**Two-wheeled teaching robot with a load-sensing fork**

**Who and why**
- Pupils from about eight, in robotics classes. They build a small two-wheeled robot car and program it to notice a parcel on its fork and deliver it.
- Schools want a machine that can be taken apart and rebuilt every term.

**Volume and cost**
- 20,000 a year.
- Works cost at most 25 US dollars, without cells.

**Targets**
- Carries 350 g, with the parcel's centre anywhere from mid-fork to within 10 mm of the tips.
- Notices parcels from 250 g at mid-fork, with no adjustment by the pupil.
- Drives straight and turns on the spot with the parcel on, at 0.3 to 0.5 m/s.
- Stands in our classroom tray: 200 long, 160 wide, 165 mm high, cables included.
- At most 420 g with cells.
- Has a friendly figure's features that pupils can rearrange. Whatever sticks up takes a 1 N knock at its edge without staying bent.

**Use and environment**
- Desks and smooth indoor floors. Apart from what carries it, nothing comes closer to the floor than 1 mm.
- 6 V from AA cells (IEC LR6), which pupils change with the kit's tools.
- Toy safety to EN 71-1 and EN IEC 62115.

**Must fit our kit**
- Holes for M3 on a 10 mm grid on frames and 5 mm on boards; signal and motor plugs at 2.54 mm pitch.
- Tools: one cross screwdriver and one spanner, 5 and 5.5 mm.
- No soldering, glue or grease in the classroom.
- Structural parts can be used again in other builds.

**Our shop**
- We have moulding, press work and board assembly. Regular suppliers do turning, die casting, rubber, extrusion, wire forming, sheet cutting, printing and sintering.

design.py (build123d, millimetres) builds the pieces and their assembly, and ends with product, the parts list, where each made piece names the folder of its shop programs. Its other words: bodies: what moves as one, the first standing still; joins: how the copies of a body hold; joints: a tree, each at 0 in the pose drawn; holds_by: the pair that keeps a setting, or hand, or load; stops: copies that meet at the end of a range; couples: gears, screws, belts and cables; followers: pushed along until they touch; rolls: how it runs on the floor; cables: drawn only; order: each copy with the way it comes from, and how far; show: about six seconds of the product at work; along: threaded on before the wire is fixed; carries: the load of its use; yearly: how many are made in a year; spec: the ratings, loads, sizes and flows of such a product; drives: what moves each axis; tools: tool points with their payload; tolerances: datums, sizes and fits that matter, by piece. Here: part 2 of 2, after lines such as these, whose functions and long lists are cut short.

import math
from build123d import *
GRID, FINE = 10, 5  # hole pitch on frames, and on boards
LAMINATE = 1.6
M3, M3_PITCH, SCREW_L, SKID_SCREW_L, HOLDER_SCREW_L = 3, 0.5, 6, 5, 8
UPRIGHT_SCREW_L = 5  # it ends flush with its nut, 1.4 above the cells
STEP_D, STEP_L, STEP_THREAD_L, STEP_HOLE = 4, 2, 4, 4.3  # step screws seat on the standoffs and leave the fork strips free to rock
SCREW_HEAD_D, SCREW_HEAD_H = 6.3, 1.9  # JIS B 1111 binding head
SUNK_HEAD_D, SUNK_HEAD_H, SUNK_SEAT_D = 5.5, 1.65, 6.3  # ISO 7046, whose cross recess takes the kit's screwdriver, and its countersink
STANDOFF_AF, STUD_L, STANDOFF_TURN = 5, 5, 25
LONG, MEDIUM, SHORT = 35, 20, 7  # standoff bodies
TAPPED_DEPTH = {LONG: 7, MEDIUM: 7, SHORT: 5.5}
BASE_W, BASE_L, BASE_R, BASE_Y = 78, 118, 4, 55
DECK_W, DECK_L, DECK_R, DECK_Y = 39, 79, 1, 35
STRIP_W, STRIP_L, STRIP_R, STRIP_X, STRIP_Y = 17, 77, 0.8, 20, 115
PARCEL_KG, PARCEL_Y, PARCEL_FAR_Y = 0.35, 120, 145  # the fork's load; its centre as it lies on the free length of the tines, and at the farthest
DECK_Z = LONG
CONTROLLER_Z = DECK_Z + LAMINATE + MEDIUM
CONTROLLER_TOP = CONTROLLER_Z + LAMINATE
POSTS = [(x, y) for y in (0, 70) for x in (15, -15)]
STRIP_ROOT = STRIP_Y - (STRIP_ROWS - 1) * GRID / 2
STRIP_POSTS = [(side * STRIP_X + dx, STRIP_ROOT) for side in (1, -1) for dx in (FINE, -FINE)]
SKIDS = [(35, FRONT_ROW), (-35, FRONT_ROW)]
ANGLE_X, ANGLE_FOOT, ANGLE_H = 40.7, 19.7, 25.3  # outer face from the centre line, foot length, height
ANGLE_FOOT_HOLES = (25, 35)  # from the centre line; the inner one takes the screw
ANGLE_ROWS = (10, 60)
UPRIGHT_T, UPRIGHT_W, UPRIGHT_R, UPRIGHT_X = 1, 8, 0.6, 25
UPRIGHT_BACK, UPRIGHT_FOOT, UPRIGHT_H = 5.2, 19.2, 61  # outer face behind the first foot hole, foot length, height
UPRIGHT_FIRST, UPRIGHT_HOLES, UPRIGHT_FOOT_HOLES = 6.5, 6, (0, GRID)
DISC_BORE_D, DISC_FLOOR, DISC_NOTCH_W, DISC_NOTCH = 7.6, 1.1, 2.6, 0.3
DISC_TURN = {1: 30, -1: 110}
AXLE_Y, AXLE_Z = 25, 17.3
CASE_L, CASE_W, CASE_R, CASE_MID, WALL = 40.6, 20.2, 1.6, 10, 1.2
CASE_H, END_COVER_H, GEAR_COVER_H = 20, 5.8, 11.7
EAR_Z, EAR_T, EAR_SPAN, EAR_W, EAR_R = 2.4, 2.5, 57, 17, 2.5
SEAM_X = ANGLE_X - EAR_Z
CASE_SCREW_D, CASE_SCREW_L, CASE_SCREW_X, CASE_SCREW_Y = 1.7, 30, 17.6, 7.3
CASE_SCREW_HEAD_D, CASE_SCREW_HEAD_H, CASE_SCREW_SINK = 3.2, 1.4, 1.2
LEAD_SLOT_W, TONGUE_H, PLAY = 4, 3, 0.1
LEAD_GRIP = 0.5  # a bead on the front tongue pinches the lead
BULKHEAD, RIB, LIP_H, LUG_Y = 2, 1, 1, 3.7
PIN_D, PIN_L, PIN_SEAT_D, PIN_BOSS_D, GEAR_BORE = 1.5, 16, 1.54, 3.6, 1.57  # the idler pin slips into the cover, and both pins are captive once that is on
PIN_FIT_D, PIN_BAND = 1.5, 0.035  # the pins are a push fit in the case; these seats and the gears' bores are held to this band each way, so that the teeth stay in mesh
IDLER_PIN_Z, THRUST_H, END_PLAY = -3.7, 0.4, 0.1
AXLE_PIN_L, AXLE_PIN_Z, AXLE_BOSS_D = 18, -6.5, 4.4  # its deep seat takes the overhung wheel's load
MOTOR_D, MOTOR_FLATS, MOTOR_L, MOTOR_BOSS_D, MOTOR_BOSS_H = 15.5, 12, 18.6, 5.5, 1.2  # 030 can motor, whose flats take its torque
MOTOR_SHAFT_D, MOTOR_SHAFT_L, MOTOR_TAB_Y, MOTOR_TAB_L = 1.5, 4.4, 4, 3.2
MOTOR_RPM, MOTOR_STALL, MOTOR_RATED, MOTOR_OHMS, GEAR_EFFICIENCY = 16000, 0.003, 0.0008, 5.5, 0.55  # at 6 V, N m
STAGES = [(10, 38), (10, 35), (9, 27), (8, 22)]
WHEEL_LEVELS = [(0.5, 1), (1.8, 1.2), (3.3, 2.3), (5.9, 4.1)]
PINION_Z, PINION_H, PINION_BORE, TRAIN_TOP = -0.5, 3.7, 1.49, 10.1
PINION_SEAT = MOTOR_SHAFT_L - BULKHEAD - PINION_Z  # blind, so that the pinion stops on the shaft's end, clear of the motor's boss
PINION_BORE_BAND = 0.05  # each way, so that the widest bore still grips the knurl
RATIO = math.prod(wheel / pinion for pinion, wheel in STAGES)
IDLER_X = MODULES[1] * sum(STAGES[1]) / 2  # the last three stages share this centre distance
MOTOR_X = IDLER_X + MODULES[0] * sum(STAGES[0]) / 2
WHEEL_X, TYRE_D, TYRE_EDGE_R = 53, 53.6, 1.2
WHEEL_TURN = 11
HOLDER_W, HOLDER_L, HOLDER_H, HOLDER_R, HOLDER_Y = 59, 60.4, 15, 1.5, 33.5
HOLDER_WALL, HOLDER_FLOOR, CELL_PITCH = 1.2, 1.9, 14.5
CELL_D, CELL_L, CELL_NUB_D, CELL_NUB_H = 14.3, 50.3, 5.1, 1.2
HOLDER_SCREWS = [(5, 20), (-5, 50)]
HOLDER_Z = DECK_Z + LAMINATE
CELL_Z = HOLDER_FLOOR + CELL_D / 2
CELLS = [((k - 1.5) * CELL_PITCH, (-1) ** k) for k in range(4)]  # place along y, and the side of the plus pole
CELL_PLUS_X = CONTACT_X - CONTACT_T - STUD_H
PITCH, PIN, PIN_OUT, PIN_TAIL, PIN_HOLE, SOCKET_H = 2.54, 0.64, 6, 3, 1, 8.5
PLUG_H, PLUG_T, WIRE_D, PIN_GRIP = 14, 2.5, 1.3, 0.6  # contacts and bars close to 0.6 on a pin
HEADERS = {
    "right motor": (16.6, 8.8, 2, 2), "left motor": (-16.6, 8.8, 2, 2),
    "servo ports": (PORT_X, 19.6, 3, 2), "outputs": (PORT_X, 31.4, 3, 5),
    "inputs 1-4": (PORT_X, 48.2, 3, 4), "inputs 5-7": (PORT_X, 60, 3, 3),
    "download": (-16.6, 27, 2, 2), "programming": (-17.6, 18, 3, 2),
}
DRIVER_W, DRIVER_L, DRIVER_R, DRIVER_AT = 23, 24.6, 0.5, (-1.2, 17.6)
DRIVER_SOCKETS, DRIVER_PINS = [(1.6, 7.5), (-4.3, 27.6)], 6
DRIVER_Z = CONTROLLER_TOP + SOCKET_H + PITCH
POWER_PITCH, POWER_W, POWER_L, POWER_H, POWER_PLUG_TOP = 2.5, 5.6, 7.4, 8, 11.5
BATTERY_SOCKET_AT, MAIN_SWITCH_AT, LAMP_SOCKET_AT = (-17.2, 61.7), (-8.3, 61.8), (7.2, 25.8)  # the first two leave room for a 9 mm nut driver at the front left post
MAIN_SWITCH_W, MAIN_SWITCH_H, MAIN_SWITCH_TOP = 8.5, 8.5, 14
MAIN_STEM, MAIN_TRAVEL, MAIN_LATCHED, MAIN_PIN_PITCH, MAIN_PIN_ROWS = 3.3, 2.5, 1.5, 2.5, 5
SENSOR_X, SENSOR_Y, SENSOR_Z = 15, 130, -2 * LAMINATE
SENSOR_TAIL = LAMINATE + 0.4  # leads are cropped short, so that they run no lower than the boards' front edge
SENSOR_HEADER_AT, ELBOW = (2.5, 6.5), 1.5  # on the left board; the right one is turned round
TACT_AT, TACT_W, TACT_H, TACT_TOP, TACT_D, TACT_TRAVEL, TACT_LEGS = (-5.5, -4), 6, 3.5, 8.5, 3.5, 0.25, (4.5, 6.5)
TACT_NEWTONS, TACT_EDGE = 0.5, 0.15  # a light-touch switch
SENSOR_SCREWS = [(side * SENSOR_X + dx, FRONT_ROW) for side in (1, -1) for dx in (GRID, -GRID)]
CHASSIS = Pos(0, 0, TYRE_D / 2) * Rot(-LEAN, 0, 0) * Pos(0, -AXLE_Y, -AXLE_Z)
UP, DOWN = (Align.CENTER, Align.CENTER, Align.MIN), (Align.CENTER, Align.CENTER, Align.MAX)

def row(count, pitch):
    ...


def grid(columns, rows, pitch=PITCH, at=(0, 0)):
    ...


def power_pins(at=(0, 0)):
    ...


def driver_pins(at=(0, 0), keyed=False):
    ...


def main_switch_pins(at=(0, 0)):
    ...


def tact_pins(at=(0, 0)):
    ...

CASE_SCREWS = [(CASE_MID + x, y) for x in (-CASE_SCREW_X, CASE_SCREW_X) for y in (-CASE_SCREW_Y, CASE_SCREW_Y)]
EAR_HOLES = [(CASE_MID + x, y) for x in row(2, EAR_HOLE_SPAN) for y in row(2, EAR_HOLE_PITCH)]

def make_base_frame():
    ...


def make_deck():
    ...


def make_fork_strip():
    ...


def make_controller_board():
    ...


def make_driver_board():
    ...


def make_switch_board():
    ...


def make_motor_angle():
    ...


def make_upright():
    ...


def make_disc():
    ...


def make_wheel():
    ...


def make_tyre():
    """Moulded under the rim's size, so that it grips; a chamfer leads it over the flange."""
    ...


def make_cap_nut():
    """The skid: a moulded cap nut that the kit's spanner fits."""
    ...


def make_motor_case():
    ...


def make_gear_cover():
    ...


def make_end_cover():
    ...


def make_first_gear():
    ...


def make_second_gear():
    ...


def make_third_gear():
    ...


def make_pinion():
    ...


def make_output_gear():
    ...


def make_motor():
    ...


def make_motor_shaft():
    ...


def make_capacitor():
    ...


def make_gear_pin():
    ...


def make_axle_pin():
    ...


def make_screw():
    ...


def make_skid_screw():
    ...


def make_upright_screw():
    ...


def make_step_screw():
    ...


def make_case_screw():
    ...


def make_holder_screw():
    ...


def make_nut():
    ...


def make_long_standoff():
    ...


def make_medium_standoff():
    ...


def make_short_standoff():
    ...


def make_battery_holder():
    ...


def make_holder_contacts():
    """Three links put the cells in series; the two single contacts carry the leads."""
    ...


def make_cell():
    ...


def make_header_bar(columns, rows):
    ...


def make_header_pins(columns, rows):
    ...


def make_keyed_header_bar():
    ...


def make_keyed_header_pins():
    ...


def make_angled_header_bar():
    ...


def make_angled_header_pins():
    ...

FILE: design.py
def pin_socket(keyed):
    with BuildPart() as socket:
        Box(DRIVER_PINS * PITCH, PLUG_T, SOCKET_H, align=UP)
        with Locations(*driver_pins(keyed=keyed)):
            Box(PIN, 0.25, PIN_TAIL, align=DOWN)
            with Locations((0, 0, SOCKET_H)):
                Box(PIN_GRIP, PIN_GRIP, PIN_OUT + 0.5, align=DOWN, mode=Mode.SUBTRACT)
                Box(2 * PIN, 2 * PIN, 0.4, align=DOWN, mode=Mode.SUBTRACT)
    return socket.part


def make_driver_socket():
    return pin_socket(keyed=False)


def make_keyed_socket():
    return pin_socket(keyed=True)


def plug(ways):
    """Crimp housing with its contacts; the pins enter at z = 0, the wires at the top."""
    with BuildPart() as housing:
        Box(ways * PITCH - 0.04, PLUG_T, PLUG_H, align=UP)
        with Locations(*grid(ways, 1)):
            Box(PIN_GRIP, PIN_GRIP, PIN_OUT + 0.5, align=UP, mode=Mode.SUBTRACT)
            Box(2 * PIN, 2 * PIN, 0.4, align=UP, mode=Mode.SUBTRACT)
            with Locations((0, 0, PLUG_H)):
                Box(1.8, 1.8, 2, align=DOWN, mode=Mode.SUBTRACT)
            with Locations((0, -PLUG_T / 2, 5.5)):  # windows of the contacts' latches
                Box(1.4, 0.9, 2.4, mode=Mode.SUBTRACT)
    return housing.part


def make_signal_plug():
    return plug(3)


def make_motor_plug():
    return plug(2)


def make_power_socket():
    with BuildPart() as socket:
        Box(POWER_W, POWER_L, POWER_H, align=UP)
        with Locations((0, 0, 2)):
            Box(POWER_W - 1.6, POWER_L - 1.6, POWER_H, align=UP, mode=Mode.SUBTRACT)
            with Locations((-POWER_W / 2, 0, 1)):  # keyway
                Box(2, 1.6, POWER_H, align=UP, mode=Mode.SUBTRACT)
        with Locations(*[(x, y, -PIN_TAIL) for x, y in power_pins()]):
            Box(PIN, PIN, PIN_TAIL + POWER_H - 1, align=UP)
    return socket.part


def make_battery_plug():
    with BuildPart() as housing:
        with Locations((0, 0, 2)):
            Box(POWER_W - 1.6, POWER_L - 1.6, POWER_H - 2, align=UP)
            with Locations((0.8 - POWER_W / 2, 0, 1.2)):  # key
                Box(1.4, 1.4, POWER_H - 3.2, align=UP)
        with Locations((0, 0, POWER_H)):
            Box(POWER_W - 0.4, POWER_L - 0.4, POWER_PLUG_TOP - POWER_H, align=UP)
        with Locations(*power_pins()):
            Box(PIN_GRIP, PIN_GRIP, POWER_H - 0.5, align=UP, mode=Mode.SUBTRACT)
            with Locations((0, 0, POWER_PLUG_TOP)):
                Box(3, 2, 2, align=DOWN, mode=Mode.SUBTRACT)
    return housing.part


def make_main_switch():
    with BuildPart() as body:
        Box(MAIN_SWITCH_W, MAIN_SWITCH_W, MAIN_SWITCH_H, align=UP)
        chamfer(body.faces().sort_by(Axis.Z)[-1].edges(), 0.3)
        with Locations(*[(s * MAIN_SWITCH_W / 2, 0, 3.4) for s in (-1, 1)]):  # windows where the housing snaps on its base
            Box(0.4, 3.4, 1.4, mode=Mode.SUBTRACT)
        with Locations((0, 0, MAIN_SWITCH_H)):
            Box(MAIN_STEM + 0.2, MAIN_STEM + 0.2, 3, mode=Mode.SUBTRACT)
        with Locations((0, 0, MAIN_SWITCH_H - 0.7)):
            Box(MAIN_STEM + 1.2, MAIN_STEM + 1.2, MAIN_TRAVEL + 1.1, align=DOWN, mode=Mode.SUBTRACT)
        with Locations(*main_switch_pins()):
            Box(0.6, 0.3, PIN_TAIL, align=DOWN)
    return body.part


def make_main_switch_stem():
    with BuildPart() as stem:
        with Locations((0, 0, MAIN_SWITCH_H - 1.75)):
            Box(MAIN_STEM + 1, MAIN_STEM + 1, 1, align=UP)  # foot, held under the lip
            Box(MAIN_STEM, MAIN_STEM, MAIN_SWITCH_TOP - MAIN_SWITCH_H + 1.75, align=UP)
        chamfer(stem.faces().sort_by(Axis.Z)[-1].edges(), 0.3)
    return stem.part


def make_load_switch():
    with BuildPart() as body:
        Box(TACT_W, TACT_W, TACT_H, align=UP)
        with Locations((0, 0, TACT_H)):
            Cylinder(TACT_D / 2 + 0.1, 0.8 + TACT_TRAVEL, align=DOWN, mode=Mode.SUBTRACT)
            with GridLocations(4.6, 4.6, 2, 2):  # pegs that rivet the cover on
                Cylinder(0.4, 0.2, align=UP)
        with Locations(*[(x, y, 1) for x, y in tact_pins()]):
            Box(0.7, 0.3, 1 + SENSOR_TAIL, align=DOWN)
            Box(0.7, 0.7, 0.3, align=UP)
    return body.part


def make_load_button():
    with BuildPart() as button:
        with Locations((0, 0, TACT_H - 0.8)):
            Cylinder(TACT_D / 2, TACT_TOP - TACT_H + 0.8, align=UP)
        chamfer(button.edges().sort_by(Axis.Z)[-1], TACT_EDGE)
    return button.part


# ---------------------------------------------------------------- places; 1 is the right side, -1 the left

SIDES = (1, -1)
OVER = Rot(180, 0, 0)
DRIVE = {s: CHASSIS * Location(Plane((s * SEAM_X, AXLE_Y, AXLE_Z), x_dir=(0, 1, 0), z_dir=(s, 0, 0))) for s in SIDES}
WHEEL = {s: DRIVE[s] * Pos(0, 0, WHEEL_X - SEAM_X) * Rot(0, 0, WHEEL_TURN) for s in SIDES}
MOTOR = {s: DRIVE[s] * Pos(MOTOR_X, 0, -BULKHEAD) for s in SIDES}
SENSOR = {s: CHASSIS * Pos(s * SENSOR_X, SENSOR_Y, SENSOR_Z + LAMINATE) * Rot(0, 0, 90 + 90 * s) for s in SIDES}
SENSOR_PLUG = {s: SENSOR[s] * Pos(*SENSOR_HEADER_AT) * Location(Plane((-ELBOW - PITCH, 0, PITCH / 2), x_dir=(0, -1, 0), z_dir=(-1, 0, 0))) for s in SIDES}
EAR = {s: CHASSIS * Pos(s * UPRIGHT_X, -UPRIGHT_BACK, CONTROLLER_TOP + UPRIGHT_FIRST + (UPRIGHT_HOLES - 1) * GRID) * Rot(90, 0, 0) * Rot(0, 0, DISC_TURN[s]) for s in SIDES}
# Each fork strip rocks on the front edges of its two standoffs and lies on its button by its own weight, so no gap has to be set
FULCRUM_Y, HEEL_Y = STRIP_ROOT + STANDOFF_AF / 2, STRIP_ROOT - STANDOFF_AF / 2
FORK_ARM = {s: SENSOR_Y - s * TACT_AT[1] + TACT_D / 2 - TACT_EDGE - FULCRUM_Y for s in SIDES}
FORK_REST = {s: math.degrees((SHORT - SENSOR_Z - LAMINATE - TACT_TOP) / FORK_ARM[s]) for s in SIDES}
FORK_TRAVEL = {s: round(math.degrees(TACT_TRAVEL / (FORK_ARM[s] + STANDOFF_AF)), 3) for s in SIDES}
FORK_LIFT = round(math.degrees((STEP_L - LAMINATE) / (STRIP_ROOT + SCREW_HEAD_D / 2 - HEEL_Y)), 1)  # until it meets the screws' heads
FORK = {s: CHASSIS * Pos(s * STRIP_X, FULCRUM_Y, SHORT) * Rot(-FORK_REST[s], 0, 0) * Pos(0, STRIP_Y - FULCRUM_Y, 0) for s in SIDES}
HOLDER = CHASSIS * Pos(0, HOLDER_Y, HOLDER_Z)
UPRIGHT_SCREWS = [(s * UPRIGHT_X, y) for s in SIDES for y in UPRIGHT_FOOT_HOLES]


def at(x, y, z):
    return CHASSIS * Pos(x, y, z)


def on_header(name, line):
    """Where a plug stands on one row of a header."""
    x, y, _, rows = HEADERS[name]
    return at(x, y + row(rows, PITCH)[line], CONTROLLER_TOP + PITCH)


INPUT_PLUG = {1: on_header("inputs 1-4", 0), -1: on_header("inputs 1-4", 1)}
MOTOR_PLUG = {1: on_header("right motor", 0), -1: on_header("left motor", 0)}
BATTERY_SOCKET = at(*BATTERY_SOCKET_AT, CONTROLLER_TOP)
MAIN_SWITCH = at(*MAIN_SWITCH_AT, CONTROLLER_TOP)


def header_places(columns, rows):
    return [at(x, y, CONTROLLER_TOP) for x, y, *size in HEADERS.values() if size == [columns, rows]]


if __name__ == "__main__":
    screw, nut, medium_standoff = make_screw(), make_nut(), make_medium_standoff()

    def copies(piece, places):
        return [place * piece for place in places]

    assembly = Compound(children=[
        at(0, BASE_Y, -LAMINATE) * make_base_frame(),  # Base frame-1
        at(0, DECK_Y, DECK_Z) * make_deck(),  # Deck-1
        *copies(make_fork_strip(), FORK.values()),  # Fork strip
        *copies(make_motor_angle(), [at(s * ANGLE_X, y, 0) * Rot(0, 0, 90 * s) for s in SIDES for y in ANGLE_ROWS]),  # Motor angle
        *copies(make_upright(), [at(s * UPRIGHT_X, -UPRIGHT_BACK, CONTROLLER_TOP) for s in SIDES]),  # Upright
        *copies(make_disc(), [EAR[s] * Pos(0, 0, MEDIUM) for s in SIDES]),  # Disc
        *copies(make_wheel(), WHEEL.values()),  # Wheel
        *copies(make_tyre(), WHEEL.values()),  # Tyre
        *copies(make_motor_case(), DRIVE.values()),  # Motor case
        *copies(make_gear_cover(), DRIVE.values()),  # Gear cover
        *copies(make_end_cover(), DRIVE.values()),  # End cover
        *copies(make_motor(), MOTOR.values()),  # Motor
        *copies(make_motor_shaft(), MOTOR.values()),  # Motor shaft
        *copies(make_capacitor(), [MOTOR[s] * Pos(-0.5, 0, -MOTOR_L - 2.5) for s in SIDES]),  # Capacitor
        *copies(make_pinion(), [DRIVE[s] * Pos(MOTOR_X, 0, PINION_Z) for s in SIDES]),  # Pinion
        *copies(make_first_gear(), [DRIVE[s] * Pos(IDLER_X, 0) for s in SIDES]),  # First gear
        *copies(make_second_gear(), DRIVE.values()),  # Second gear
        *copies(make_third_gear(), [DRIVE[s] * Pos(IDLER_X, 0) for s in SIDES]),  # Third gear
        *copies(make_output_gear(), [DRIVE[s] * Rot(0, 0, WHEEL_TURN) for s in SIDES]),  # Output gear
        *copies(make_gear_pin(), [DRIVE[s] * Pos(IDLER_X, 0, IDLER_PIN_Z) for s in SIDES]),  # Gear pin
        *copies(make_axle_pin(), [DRIVE[s] * Pos(0, 0, AXLE_PIN_Z) for s in SIDES]),  # Axle pin
        *copies(make_case_screw(), [DRIVE[s] * Pos(x, y, CASE_SCREW_SINK - CASE_H - END_COVER_H) * OVER for s in SIDES for x, y in CASE_SCREWS]),  # Case screw
        at(0, DECK_Y, CONTROLLER_Z) * make_controller_board(),  # Controller board-1
        at(*DRIVER_AT, DRIVER_Z) * make_driver_board(),  # Driver board-1
        *copies(make_switch_board(), [SENSOR[s] * Pos(0, 0, -LAMINATE) for s in SIDES]),  # Switch board
        *copies(make_header_bar(2, 2), header_places(2, 2)),  # Header 2x2 bar
        *copies(make_header_pins(2, 2), header_places(2, 2)),  # Header 2x2 pins
        *copies(make_header_bar(3, 2), header_places(3, 2)),  # Header 3x2 bar
        *copies(make_header_pins(3, 2), header_places(3, 2)),  # Header 3x2 pins
        *copies(make_header_bar(3, 3), header_places(3, 3)),  # Header 3x3 bar
        *copies(make_header_pins(3, 3), header_places(3, 3)),  # Header 3x3 pins
        *copies(make_header_bar(3, 4), header_places(3, 4)),  # Header 3x4 bar
        *copies(make_header_pins(3, 4), header_places(3, 4)),  # Header 3x4 pins
        *copies(make_header_bar(3, 5), header_places(3, 5)),  # Header 3x5 bar
        *copies(make_header_pins(3, 5), header_places(3, 5)),  # Header 3x5 pins
        at(*DRIVER_SOCKETS[0], DRIVER_Z) * OVER * make_header_bar(DRIVER_PINS, 1),  # Header 6x1 bar-1
        at(*DRIVER_SOCKETS[0], DRIVER_Z) * OVER * make_header_pins(DRIVER_PINS, 1),  # Header 6x1 pins-1
        at(*DRIVER_SOCKETS[1], DRIVER_Z) * OVER * make_keyed_header_bar(),  # Keyed header bar-1
        at(*DRIVER_SOCKETS[1], DRIVER_Z) * OVER * make_keyed_header_pins(),  # Keyed header pins-1
        *copies(make_angled_header_bar(), [SENSOR[s] * Pos(*SENSOR_HEADER_AT) for s in SIDES]),  # Angled header bar
        *copies(make_angled_header_pins(), [SENSOR[s] * Pos(*SENSOR_HEADER_AT) for s in SIDES]),  # Angled header pins
        at(*DRIVER_SOCKETS[0], CONTROLLER_TOP) * make_driver_socket(),  # Driver socket-1
        at(*DRIVER_SOCKETS[1], CONTROLLER_TOP) * make_keyed_socket(),  # Keyed socket-1
        *copies(make_power_socket(), [BATTERY_SOCKET, at(*LAMP_SOCKET_AT, DRIVER_Z + LAMINATE)]),  # Power socket
        BATTERY_SOCKET * make_battery_plug(),  # Battery plug-1
        *copies(make_signal_plug(), [*INPUT_PLUG.values(), *SENSOR_PLUG.values()]),  # Signal plug
        *copies(make_motor_plug(), MOTOR_PLUG.values()),  # Motor plug
        MAIN_SWITCH * make_main_switch(),  # Main switch-1
        MAIN_SWITCH * make_main_switch_stem(),  # Main switch stem-1
        *copies(make_load_switch(), [SENSOR[s] * Pos(*TACT_AT) for s in SIDES]),  # Load switch
        *copies(make_load_button(), [SENSOR[s] * Pos(*TACT_AT) for s in SIDES]),  # Load button
        HOLDER * make_battery_holder(),  # Battery holder-1
        HOLDER * make_holder_contacts(),  # Holder contacts-1
        *copies(make_cell(), [HOLDER * Pos(s * (CELL_PLUS_X - CELL_L), y, CELL_Z) * Rot(0, 90 * s, 0) for y, s in CELLS]),  # Cell
        *copies(make_holder_screw(), [at(x, y, HOLDER_Z + HOLDER_FLOOR) for x, y in HOLDER_SCREWS]),  # Holder screw
        *copies(make_long_standoff(), [at(x, y, LONG) * Rot(180, 0, -STANDOFF_TURN) for x, y in POSTS]),  # Long standoff
        *copies(medium_standoff, [at(x, y, CONTROLLER_Z) * Rot(180, 0, -STANDOFF_TURN) for x, y in POSTS]),  # Medium standoff
        *copies(medium_standoff, EAR.values()),  # Medium standoff
        *copies(make_short_standoff(), [at(x, y, 0) for x, y in STRIP_POSTS]),  # Short standoff
        *copies(screw, [DRIVE[s] * Pos(x, y, EAR_Z + EAR_T) for s in SIDES for x, y in EAR_HOLES]),  # Screw
        *copies(screw, [at(s * ANGLE_FOOT_HOLES[0], y, -LAMINATE) * OVER for s in SIDES for y in ANGLE_ROWS]),  # Screw
        *copies(screw, [at(x, y, SENSOR_Z) * OVER for x, y in SENSOR_SCREWS]),  # Screw
        *copies(screw, [at(x, y, -LAMINATE) * OVER for x, y in POSTS]),  # Screw
        *copies(screw, [EAR[s] * Pos(0, 0, MEDIUM + DISC_FLOOR) for s in SIDES]),  # Screw
        *copies(make_step_screw(), [at(x, y, SHORT + STEP_L) for x, y in STRIP_POSTS]),  # Step screw
        *copies(make_upright_screw(), [at(x, y, CONTROLLER_TOP + UPRIGHT_T) for x, y in UPRIGHT_SCREWS]),  # Upright screw
        *copies(nut, [at(x, y, 0) for x, y in SENSOR_SCREWS]),  # Nut
        *copies(nut, [at(x, y, -LAMINATE) * OVER for x, y in STRIP_POSTS]),  # Nut
        *copies(nut, [at(x, y, DECK_Z) * OVER for x, y in HOLDER_SCREWS]),  # Nut
        *copies(nut, [at(x, y, CONTROLLER_Z) * OVER for x, y in UPRIGHT_SCREWS]),  # Nut
        *copies(nut, [at(x, y, CONTROLLER_TOP) for x, y in POSTS]),  # Nut
        *copies(nut, [EAR[s] * Pos(0, 0, -UPRIGHT_T) * OVER for s in SIDES]),  # Nut
        *copies(make_skid_screw(), [at(x, y, 0) for x, y in SKIDS]),  # Skid screw
        *copies(make_cap_nut(), [at(x, y, -LAMINATE) * OVER for x, y in SKIDS]),  # Cap nut
    ])


# ---------------------------------------------------------------- product

def point(place, x=0, y=0, z=0):
    return [round(v, 4) for v in (place * Pos(x, y, z)).position]


def way(x, y, z, place=CHASSIS):
    return [round(v, 6) for v in (place * Pos(x, y, z)).position - place.position]


def named(piece, first, count=1):
    return [f"{piece}-{first + k}" for k in range(count)]


def put(parts, direction, travel):
    return {"put": parts, "from": direction, "travel": travel}


def thread(male, start, end, pitch=M3_PITCH):
    return {"male": male, "d": M3, "pitch": pitch, "from": start, "to": end}


def bought(name, material, finish, grams, **more):
    return {"bought": name, "material": material, "finish": finish, "grams": grams, **more}


def bought_screw(length):
    name = f"binding head screw M3 x {length}, cross recess, JIS B 1111"
    return bought(name, "steel", "zinc steel", 0.7, threads=[thread(True, [0, 0, 0], [0, 0, -length])])


def bought_dowel(length):
    return bought(f"hardened dowel pin {PIN_D} m6 x {length}, steel, ISO 8734", "hardened steel", "steel", 0.2)


def bought_standoff(length, grams):
    threads = [thread(True, [0, 0, -0.5], [0, 0, -STUD_L]), thread(False, [0, 0, length], [0, 0, length - TAPPED_DEPTH[length]])]
    return bought(f"male-female hexagon standoff M3 x {length} + {STUD_L}, {STANDOFF_AF} across flats, nickel-plated brass", "brass", "nickel", grams, threads=threads)


def bought_header(columns, rows):
    name, pins = f"pin header {columns}x{rows}, 2.54 mm pitch, straight, 3 A", columns * rows
    return {f"Header {columns}x{rows} bar": bought(name, "PBT", "black plastic", round(0.02 * pins, 2)),
            f"Header {columns}x{rows} pins": bought(name, "brass, tinned", "nickel", round(0.04 * pins, 2))}


def made(folder, material, finish, **more):
    return {"folder": folder, "material": material, "finish": finish, **more}


def pin_bores(d, *places):
    return {"features": [{"at": place, "d": d, "size": [-PIN_BAND, PIN_BAND]} for place in places]}


def wires(colours, start, route, end):
    """A flat lead, one cable a wire. start and end: each wire's (point, direction); route: its middle on the chassis, and the side of the last wire."""
    cables = []
    for k, (colour, offset) in enumerate(zip(colours, row(len(colours), WIRE_D))):
        path = [Vector(start[k][0]), *(Vector(point(CHASSIS, *(Vector(p) + Vector(side).normalized() * offset))) for p, side in route), Vector(end[k][0])]
        middle = [list(((b - a).normalized() + (c - b).normalized()).normalized()) for a, b, c in zip(path, path[1:], path[2:])]
        through = [["frame", [round(v, 2) for v in p], [round(v, 3) for v in d]] for p, d in zip(path, [start[k][1], *middle, end[k][1]])]
        cables.append({"d": WIRE_D, "finish": f"{colour} plastic", "through": through})
    return cables


def plug_ends(place, ways, sense):
    """Where the wires leave (1) or enter (-1) a crimp housing."""
    return [(point(place, x, 0, PLUG_H - 1.5), way(0, 0, sense, place)) for x in row(ways, PITCH)]


def motor_lead(side, route):
    """Red and black from the motor's tabs, out through the front lead slot, to its plug."""
    tabs = [(point(MOTOR[side], 1, side * y, -MOTOR_L - 2.5), way(1, 0, 0, MOTOR[side])) for y in (MOTOR_TAB_Y, -MOTOR_TAB_Y)]
    slot_x, case_end = SEAM_X - CASE_H - (TONGUE_H + LEAD_GRIP + END_COVER_H - WALL) / 2, AXLE_Y + CASE_MID + CASE_L / 2
    slot = [((side * slot_x, case_end + dy, AXLE_Z), (0, 0, -1)) for dy in (-2.5, -0.5, 1.5)]
    return wires((RED, BLACK), tabs, slot + route, plug_ends(MOTOR_PLUG[side], 2, -1))


def battery_lead(colour, cell, pin, route):
    eyelet = [(point(HOLDER, -HOLDER_W / 2 - 0.4, CELLS[cell][0], CELL_Z), way(-1, 0, 0))]
    end = [(point(BATTERY_SOCKET, *power_pins()[pin], POWER_PLUG_TOP - 1.5), way(0, 0, -1))]
    return wires((colour,), eyelet, [(p, (0, 1, 0)) for p in route], end)


def gearmotor_steps(n, side):
    out, back, first = way(side, 0, 0), way(-side, 0, 0), 4 * n - 3
    motor = [{"put": [f"Motor-{n}", f"Motor shaft-{n}"]}, put([f"Pinion-{n}"], out, 6), put([f"Capacitor-{n}"], back, 5)]
    return [{"put": [f"Motor case-{n}"]}, put([f"Gear pin-{n}", f"Axle pin-{n}"], out, 10),
            {"group": f"motor {n}", "steps": motor}, put([f"@motor {n}"], back, 30),
            *(put([f"{gear} gear-{n}"], out, 15) for gear in ("First", "Second", "Third", "Output")),
            put([f"Gear cover-{n}"], out, 25), put([f"End cover-{n}"], back, 8), put(named("Case screw", first, 4), back, 35),
            put(named("Motor angle", 2 * n - 1, 2), back, 40), put(named("Screw", first, 4), out, 10)]


def drive_train(n, side, hand):
    """Bodies, hinges and meshes of one gearmotor; every hinge turns about -x, so that a positive wheel angle drives forward."""
    shafts = {"rotor": MOTOR_X, "first gear": IDLER_X, "second gear": 0, "third gear": IDLER_X, "wheel": 0}
    members = [[f"Pinion-{n}", f"Motor shaft-{n}"], [f"First gear-{n}"], [f"Second gear-{n}"], [f"Third gear-{n}"], [f"Output gear-{n}", f"Wheel-{n}", f"Tyre-{n}"]]
    names = [f"{hand} {shaft}" for shaft in shafts]
    joints = [{"name": name, "type": "hinge", "on": "frame", "moves": name, "at": point(DRIVE[side], x), "axis": [-1, 0, 0]} for name, x in zip(names, shafts.values())]
    couples = [{"follows": names[k], "drive": names[k + 1], "ratio": -wheel / pinion, "between": [members[k][0], members[k + 1][0]]} for k, (pinion, wheel) in enumerate(STAGES)]
    return dict(zip(names, members)), joints[::-1], couples[::-1]


RED, YELLOW, BLACK = "#d8282f", "#e3ae1e", "#1b1b1d"
ABOVE, BELOW, BEHIND, AHEAD = way(0, 0, 1), way(0, 0, -1), way(0, -1, 0), way(0, 1, 0)
HANDS = [(1, 1, "right"), (2, -1, "left")]
TRAINS = [drive_train(*hand) for hand in HANDS]
CONTROLLER_HEADERS = [(f"Header {c}x{r}", n + 1) for c, r in ((2, 2), (3, 2), (3, 3), (3, 4), (3, 5)) for n in range(len(header_places(c, r)))]
DRIVER_PLUGS = [("Header 6x1", "Driver socket"), ("Keyed header", "Keyed socket")]
MOTOR_NAME = "small brushed DC motor 030, flat can, 6 V, 16000 rpm, 1.1 A stalled, knurled shaft"
HOLDER_NAME = "battery holder 4 x AA, 59 x 60 x 15, leads, 6 V"
MAIN_SWITCH_NAME = "PCB latching push switch 8.5 x 8.5 x 14, self-locking, 0.5 A"
LOAD_SWITCH_NAME = f"tactile switch 6 x 6 x 8.5, through-hole, {TACT_NEWTONS} N"
KEYED_NAME = "pin header 6x1, 2.54 mm pitch, straight, polarised by one omitted pin, 3 A"
ANGLED_NAME = "pin header 1x3, 2.54 mm pitch, with round right-angle bends, 3 A"

product = {
    "name": "Two-wheel teaching robot",
    "yearly": 20000,
    # The holder's springs are some 5 mm longer when free; they are drawn almost at their fitted length
    "pieces": {
        "Base frame": made("base_frame", "FR4", "black mask"),
        "Deck": made("deck", "FR4", "black mask"),
        "Fork strip": made("fork_strip", "FR4", "black mask"),
        "Controller board": made("controller_board", "FR4", "black mask"),
        "Driver board": made("driver_board", "FR4", "black mask"),
        "Switch board": made("switch_board", "FR4", "black mask"),
        "Motor angle": made("motor_angle", "steel DC01", "nickel"),
        "Upright": made("upright", "steel DC01", "nickel"),
        "Disc": made("disc", "ABS", "#efd02c plastic"),
        "Wheel": made("wheel", "ABS", "white plastic"),
        "Tyre": made("tyre", "rubber NR", "black rubber"),
        "Motor case": made("motor_case", "ABS", "black plastic"),
        "Gear cover": made("gear_cover", "ABS", "black plastic"),
        "End cover": made("end_cover", "ABS", "black plastic"),
        "Pinion": made("pinion", "acetal (POM)", "white plastic"),
        "First gear": made("first_gear", "PA6-GF30", "#e9e2cc plastic"),
        "Second gear": made("second_gear", "acetal (POM)", "white plastic"),
        "Third gear": made("third_gear", "PA6-GF30", "#e9e2cc plastic"),
        "Output gear": made("output_gear", "acetal (POM)", "white plastic"),
        "Cap nut": made("cap_nut", "acetal (POM)", "grey plastic"),  # the sliding grade with 20% PTFE, friction about 0.12
        "Motor": bought(MOTOR_NAME, "steel", "zinc steel", 11),
        "Motor shaft": bought(MOTOR_NAME, "steel", "steel", 0.3),
        "Capacitor": bought("ceramic capacitor 100 nF 50 V, axial", "ceramic", "#c98a2b plastic", 0.1),
        "Gear pin": bought_dowel(PIN_L),
        "Axle pin": bought_dowel(AXLE_PIN_L),
        "Case screw": {"bought": f"TAPPING {CASE_SCREW_D}x{CASE_SCREW_L}"},
        "Screw": bought_screw(SCREW_L),
        "Upright screw": bought_screw(UPRIGHT_SCREW_L),
        "Step screw": bought(f"step screw M3 x {STEP_THREAD_L}, shoulder {STEP_D} x {STEP_L}, binding head, cross recess", "steel", "zinc steel", 0.7,
                             threads=[thread(True, [0, 0, -STEP_L], [0, 0, -STEP_L - STEP_THREAD_L])]),
        "Skid screw": bought(f"thread-forming screw M3 x {SKID_SCREW_L}, binding head, cross recess", "steel", "zinc steel", 0.7,
                             threads=[thread(True, [0, 0, 0], [0, 0, -SKID_SCREW_L], -M3_PITCH)]),
        "Holder screw": bought(f"countersunk screw M3 x {HOLDER_SCREW_L}, cross recess, ISO 7046", "steel", "zinc steel", 0.5,
                               threads=[thread(True, [0, 0, -SUNK_HEAD_H], [0, 0, -HOLDER_SCREW_L])]),
        "Nut": {"bought": "ISO4032 M3"},
        "Long standoff": bought_standoff(LONG, 6.4),
        "Medium standoff": bought_standoff(MEDIUM, 3.6),
        "Short standoff": bought_standoff(SHORT, 1.3),
        "Battery holder": bought(HOLDER_NAME, "PP", "black plastic", 11),
        "Holder contacts": bought(HOLDER_NAME, "spring steel, nickel plated", "nickel", 2.8, flexible=True),
        "Cell": bought("CELL AA", "steel", "#1f2636 paint", 23),
        **{name: entry for size in ((2, 2), (3, 2), (3, 3), (3, 4), (3, 5), (DRIVER_PINS, 1)) for name, entry in bought_header(*size).items()},
        "Keyed header bar": bought(KEYED_NAME, "PBT", "black plastic", 0.12),
        "Keyed header pins": bought(KEYED_NAME, "brass, tinned", "nickel", 0.2),
        "Angled header bar": bought(ANGLED_NAME, "PBT", "black plastic", 0.06),
        "Angled header pins": bought(ANGLED_NAME, "brass, tinned", "nickel", 0.16),
        "Driver socket": bought("pin header, female 1x6, 2.54 mm pitch, 8.5 mm high, 3 A", "PBT, phosphor bronze contacts", "black plastic", 0.4),
        "Keyed socket": bought("pin header, female 1x6, 2.54 mm pitch, 8.5 mm high, polarised by one blocked way, 3 A", "PBT, phosphor bronze contacts", "black plastic", 0.4),
        "Power socket": bought("keyed board socket, 2 pins, 2.5 mm pitch, 3 A", "PA66, brass pins", "#f1e9e0 plastic", 0.3),
        "Battery plug": bought("keyed crimp plug, 2 contacts, 2.5 mm pitch, 3 A", "PA66, brass contacts", "white plastic", 0.3),
        "Signal plug": bought("crimp plug 1x3, 2.54 mm pitch, 3 A", "PBT, brass contacts", "black plastic", 0.4),
        "Motor plug": bought("crimp plug 1x2, 2.54 mm pitch, 3 A", "PBT, brass contacts", "black plastic", 0.3),
        "Main switch": bought(MAIN_SWITCH_NAME, "PA66", "black plastic", 1),
        "Main switch stem": bought(MAIN_SWITCH_NAME, "POM", "white plastic", 0.13),
        "Load switch": bought(LOAD_SWITCH_NAME, "PA6", "black plastic", 0.25),
        "Load button": bought(LOAD_SWITCH_NAME, "POM", "black plastic", 0.07),
    },
    "bodies": {"frame": ["Base frame-1"], **TRAINS[0][0], **TRAINS[1][0], "main switch": ["Main switch stem-1"],
               **{f"{hand} {body}": [f"{piece}-{n}"] for n, _, hand in HANDS for body, piece in (("fork", "Fork strip"), ("button", "Load button"))}},
    "joins": [
        *(join for n in (1, 2) for join in (
            [f"Pinion-{n}", f"Motor shaft-{n}", "press"], [f"Motor-{n}", f"Motor case-{n}", "press"], [f"Capacitor-{n}", f"Motor-{n}", "solder"],
            [f"Wheel-{n}", f"Output gear-{n}", "snap"], [f"Tyre-{n}", f"Wheel-{n}", "snap"],
            [f"Load switch-{n}", f"Switch board-{n}", "solder"], [f"Angled header pins-{n}", f"Switch board-{n}", "solder"],
            [f"Motor plug-{n}", f"Header 2x2 pins-{n}", "press"],
            [f"Signal plug-{n}", "Header 3x4 pins-1", "press"], [f"Signal plug-{n + 2}", f"Angled header pins-{n}", "press"])),
        *(join for header, socket in DRIVER_PLUGS for join in (
            [f"{socket}-1", "Controller board-1", "solder"], [f"{header} pins-1", "Driver board-1", "solder"], [f"{header} pins-1", f"{socket}-1", "press"])),
        *([f"{header} pins-{n}", "Controller board-1", "solder"] for header, n in CONTROLLER_HEADERS),
        ["Main switch-1", "Controller board-1", "solder"], ["Power socket-1", "Controller board-1", "solder"],
        ["Power socket-2", "Driver board-1", "solder"], ["Battery plug-1", "Power socket-1", "press"],
    ],
    "joints": [
        *TRAINS[0][1], *TRAINS[1][1],
        {"name": "main switch", "type": "slide", "on": "frame", "moves": "main switch", "at": point(MAIN_SWITCH, z=MAIN_SWITCH_TOP), "axis": BELOW, "range": [0, MAIN_TRAVEL],
         "holds_by": ["Main switch-1", "Main switch stem-1"]},
        *({"name": f"{hand} button", "type": "slide", "on": "frame", "moves": f"{hand} button", "at": point(SENSOR[side], *TACT_AT, TACT_TOP), "axis": BELOW, "range": [0, TACT_TRAVEL]}
          for _, side, hand in HANDS),
        # 0.15 kg in the middle of the fork clicks both switches (0.21 kg if they are half as stiff again), and 0.08 kg near the tips
        *({"name": f"{hand} fork", "type": "hinge", "on": "frame", "moves": f"{hand} fork", "at": point(CHASSIS, side * STRIP_X, HEEL_Y, SHORT), "axis": [-1, 0, 0],
           "range": [-FORK_LIFT, FORK_TRAVEL[side]], "holds_by": "load"} for _, side, hand in HANDS),
    ],
    "stops": [{"joint": f"{hand} fork", "at": -FORK_LIFT, "between": [f"Fork strip-{n}", f"Step screw-{2 * n - 1}"]} for n, _, hand in HANDS],
    "followers": [{"joint": f"{hand} button", "between": [f"Load button-{n}", f"Fork strip-{n}"], "toward": -1} for n, _, hand in HANDS],
    "couples": [*TRAINS[0][2], *TRAINS[1][2]],
    "drives": [{"joint": f"{hand} wheel", "by": [f"Motor-{n}", f"Motor shaft-{n}"], "rated": round(MOTOR_RATED * RATIO * GEAR_EFFICIENCY, 3),
                "peak": round(MOTOR_STALL * RATIO * GEAR_EFFICIENCY, 3), "speed": round(6 * MOTOR_RPM / RATIO), "brake": False} for n, _, hand in HANDS],
    # With the parcel on, the tyres keep 2.7 N and the skids 4.4 N: turning on the spot takes a tyre friction of 0.37, and 0.76 with the parcel at its farthest
    "carries": [{"on": named("Fork strip", 1, 2), "newtons": round(9.81 * PARCEL_KG, 1)}],
    "tools": [{"on": f"Fork strip-{n}", "at": point(FORK[side], 0, PARCEL_Y - STRIP_Y, LAMINATE), "payload_kg": PARCEL_KG / 2} for n, side, _ in HANDS],
    "rolls": {"along": [0, 1, 0], "wheels": [["right wheel", "Tyre-1"], ["left wheel", "Tyre-2"]]},

    # Rails: four AA cells give 6 V by the battery lead, the only inlet, to the controller's resettable fuse (1.1 A, opens from 2.2 A) and two MOSFETs, which the main switch turns off.
    #   They also block reversed cells. Switched 6 V feeds the driver board by its rear socket, and the servo ports through a 0.75 A resettable fuse of their own.
    #   The regulator gives 5 V at most, 0.15 A, to processor, buzzer and ports; on tired cells it follows them down, and the processor runs from 2.7 V.
    #   The socket on the driver board is a lamp outlet, 10 mA, behind a diode and a resistor: nothing can be fed in there.
    # Right and left motor: an interlocked MOSFET H-bridge each on the driver board (2.7 to 8 V, 3 A), 0.3 A running and 1.1 A stalled, by the rear socket, a 0.35 A resettable fuse,
    #   the motor headers and the red and black leads.
    # Right and left load switch: inputs 1 and 2, by the three-wire cables (yellow signal, red 5 V, black ground). No brakes, encoders or fans.
    "cables": [
        *wires((YELLOW, RED, BLACK), plug_ends(INPUT_PLUG[1], 3, 1),
               [((15, 45.5, 82), (1, 0, 0)), ((15, 50, 89), (1, 0, 0)), ((17, 57, 95), (1, 0, 0.4)), ((21, 67, 97.5), (0.6, 0, 1)), ((30, 80, 93), (0.3, 0.2, 1)),
                ((44, 94, 83), (0.3, 0.4, 1)), ((57.5, 106, 70), (0.3, 0.6, 0.7)), ((68, 116, 52.5), (0, 1, 0.4)), ((71, 122, 34.5), (-0.3, 1, 0.1)),
                ((68, 124.5, 18), (-0.2, 1, 0)), ((58, 125, 6), (0, 1, 0)), ((44, 124, 0.5), (0, 1, 0))], plug_ends(SENSOR_PLUG[1], 3, -1)),
        *wires((YELLOW, RED, BLACK), plug_ends(INPUT_PLUG[-1], 3, 1),
               [((15, 49, 81.5), (1, 0, 0)), ((15.5, 55, 90), (1, 0, 0)), ((13.5, 64, 95.5), (1, 0.2, 0)), ((9, 76, 93), (1, 0.3, 0)), ((1, 90, 83.5), (1, 0.3, 0)),
                ((-13, 104, 69), (1, 0, 0)), ((-34, 119, 48), (1, -0.6, 0)), ((-52, 131, 26), (0.5, -1, 0)), ((-55, 135.5, 10), (0, -1, 0)), ((-44, 136.5, 0.8), (0, -1, 0))],
               plug_ends(SENSOR_PLUG[-1], 3, -1)),
        *motor_lead(1, [((11, 63, 18), (0.3, 0.3, -1)), ((2, 73, 25), (0.7, 0.5, -0.5)), ((-9, 81, 42), (1, 0.3, 0)), ((-14, 82, 60), (1, 0, 0)), ((-5, 76, 76.5), (1, 0, -0.5)),
                        ((4, 63, 85.5), (1, 0, -0.7)), ((9, 47, 88), (1, 0, -0.7)), ((13.5, 29, 86), (1, 0, -0.7)), ((16, 14, 81), (1, 0, 0))]),
        *motor_lead(-1, [((-11.5, 62, 18), (0.3, -0.3, -1)), ((-7, 71, 24), (0.7, 0, -0.7)), ((-7.5, 77.5, 38), (1, 0, 0)), ((-11.5, 78.5, 58), (1, 0, 0)), ((-9, 74, 74), (1, 0, 0)),
                         ((-7.5, 62, 84.5), (1, 0, -0.6)), ((-7, 45, 91), (1, 0, -0.6)), ((-11, 26, 93), (1, 0, -0.3)), ((-15.5, 12, 89), (1, 0, 0)), ((-16.6, 7.8, 80), (1, 0, 0))]),
        *battery_lead(RED, 3, 0, [(-36, 56, 52), (-35, 58, 66), (-29, 60, 75), (-22, 61, 76)]),
        *battery_lead(BLACK, 0, 1, [(-35, 18, 45.5), (-35, 38, 47), (-37, 54, 55), (-35, 60, 67), (-29, 62.5, 76), (-22, 63.5, 77)]),
    ],
    "order": [
        {"put": ["Base frame-1"]},
        *(step for n, side, hand in HANDS for step in (
            {"group": f"{hand} gearmotor", "steps": gearmotor_steps(n, side)}, put([f"@{hand} gearmotor"], ABOVE, 30), put(named("Screw", 7 + 2 * n, 2), BELOW, 10),
            {"group": f"{hand} switch board", "steps": [{"put": [f"Switch board-{n}"]}, put([f"Load switch-{n}", f"Load button-{n}"], ABOVE, 8),
                                                        put([f"Angled header bar-{n}", f"Angled header pins-{n}"], ABOVE, 8)]},
            put([f"@{hand} switch board"], BELOW, 15), put(named("Screw", 11 + 2 * n, 2), BELOW, 10), put(named("Nut", 2 * n - 1, 2), ABOVE, 8))),
        put(named("Skid screw", 1, 2), ABOVE, 10), put(named("Cap nut", 1, 2), BELOW, 8),
        put(named("Short standoff", 1, 4), ABOVE, 10), put(named("Nut", 5, 4), BELOW, 8),
        put(named("Fork strip", 1, 2), ABOVE, 10), put(named("Step screw", 1, 4), ABOVE, 10),
        put(named("Long standoff", 1, 4), ABOVE, 30), put(named("Screw", 17, 4), BELOW, 10),
        {"group": "battery deck", "steps": [{"put": ["Deck-1"]}, put(["Battery holder-1", "Holder contacts-1"], ABOVE, 10),
                                            put(named("Holder screw", 1, 2), ABOVE, 22), put(named("Nut", 9, 2), BELOW, 8)]},
        put(["@battery deck"], ABOVE, 15), put(named("Medium standoff", 1, 4), ABOVE, 20),
        *(put([cell], ABOVE, 30) for cell in named("Cell", 1, 4)),  # to change them, the controller is lifted off after its four nuts
        {"group": "controller", "steps": [
            {"put": ["Controller board-1"]}, *(put([f"{header} bar-{n}", f"{header} pins-{n}"], ABOVE, 15) for header, n in CONTROLLER_HEADERS),
            put([f"{socket}-1" for _, socket in DRIVER_PLUGS], ABOVE, 15), put(["Power socket-1"], ABOVE, 15), put(["Main switch-1", "Main switch stem-1"], ABOVE, 15),
            put(named("Upright", 1, 2), ABOVE, 15), put(named("Upright screw", 1, 4), ABOVE, 10), put(named("Nut", 11, 4), BELOW, 8)]},
        put(["@controller"], ABOVE, 15), put(named("Nut", 15, 4), ABOVE, 15),
        {"group": "motor driver", "steps": [{"put": ["Driver board-1"]}, *(put([f"{header} bar-1", f"{header} pins-1"], BELOW, 8) for header, _ in DRIVER_PLUGS),
                                            put(["Power socket-2"], ABOVE, 8)]},
        put(["@motor driver"], ABOVE, 15), put(named("Motor plug", 1, 2), ABOVE, 15), put(["Battery plug-1"], ABOVE, 15),
        *(step for n, side, _ in HANDS for step in (put([f"Signal plug-{n}"], ABOVE, 18), put([f"Signal plug-{n + 2}"], way(side, 0, 0), 15))),
        put(named("Medium standoff", 5, 2), BEHIND, 10), put(named("Nut", 19, 2), AHEAD, 8), put(named("Disc", 1, 2), BEHIND, 10), put(named("Screw", 21, 2), BEHIND, 10),
        *(step for n, side, hand in HANDS for step in (
            {"group": f"{hand} wheel", "steps": [{"put": [f"Wheel-{n}"]}, put([f"Tyre-{n}"], way(side, 0, 0), 15)]}, put([f"@{hand} wheel"], way(side, 0, 0), 15))),
    ],
    "show": [
        {"move": {"main switch": MAIN_TRAVEL}, "seconds": 0.3},
        {"move": {"main switch": MAIN_LATCHED}, "seconds": 0.2},
        {"move": {f"{hand} fork": FORK_TRAVEL[side] for _, side, hand in HANDS}, "seconds": 0.4},
        {"move": {"roll": 300}, "seconds": 2},
        {"move": {"right wheel": 380, "left wheel": -380}, "seconds": 1.5},
        {"move": {"right fork": 0, "left fork": 0}, "seconds": 0.3},
        {"move": {"roll": 0}, "seconds": 2},
    ],
    "tolerances": {"Pinion": {"features": [{"at": [0, 0, PINION_SEAT / 2], "d": PINION_BORE, "size": [-PINION_BORE_BAND, PINION_BORE_BAND]}]},
                   "Motor case": pin_bores(PIN_FIT_D, [0, 0, AXLE_PIN_Z / 2], [IDLER_X, 0, IDLER_PIN_Z / 2]),
                   **{f"{gear} gear": pin_bores(GEAR_BORE, [0, 0, z + width]) for gear, (z, width) in zip(("First", "Second", "Third", "Output"), WHEEL_LEVELS)}},
    "spec": {"grams": 370, "volts": 6,
             "loads": [{"on": f"Fork strip-{n}", "newtons": round(9.81 * PARCEL_KG / 2, 1), "way": [0, 0, -1], "at": point(FORK[side], 0, PARCEL_FAR_Y - STRIP_Y, LAMINATE)}
                       for n, side, _ in HANDS]},
}
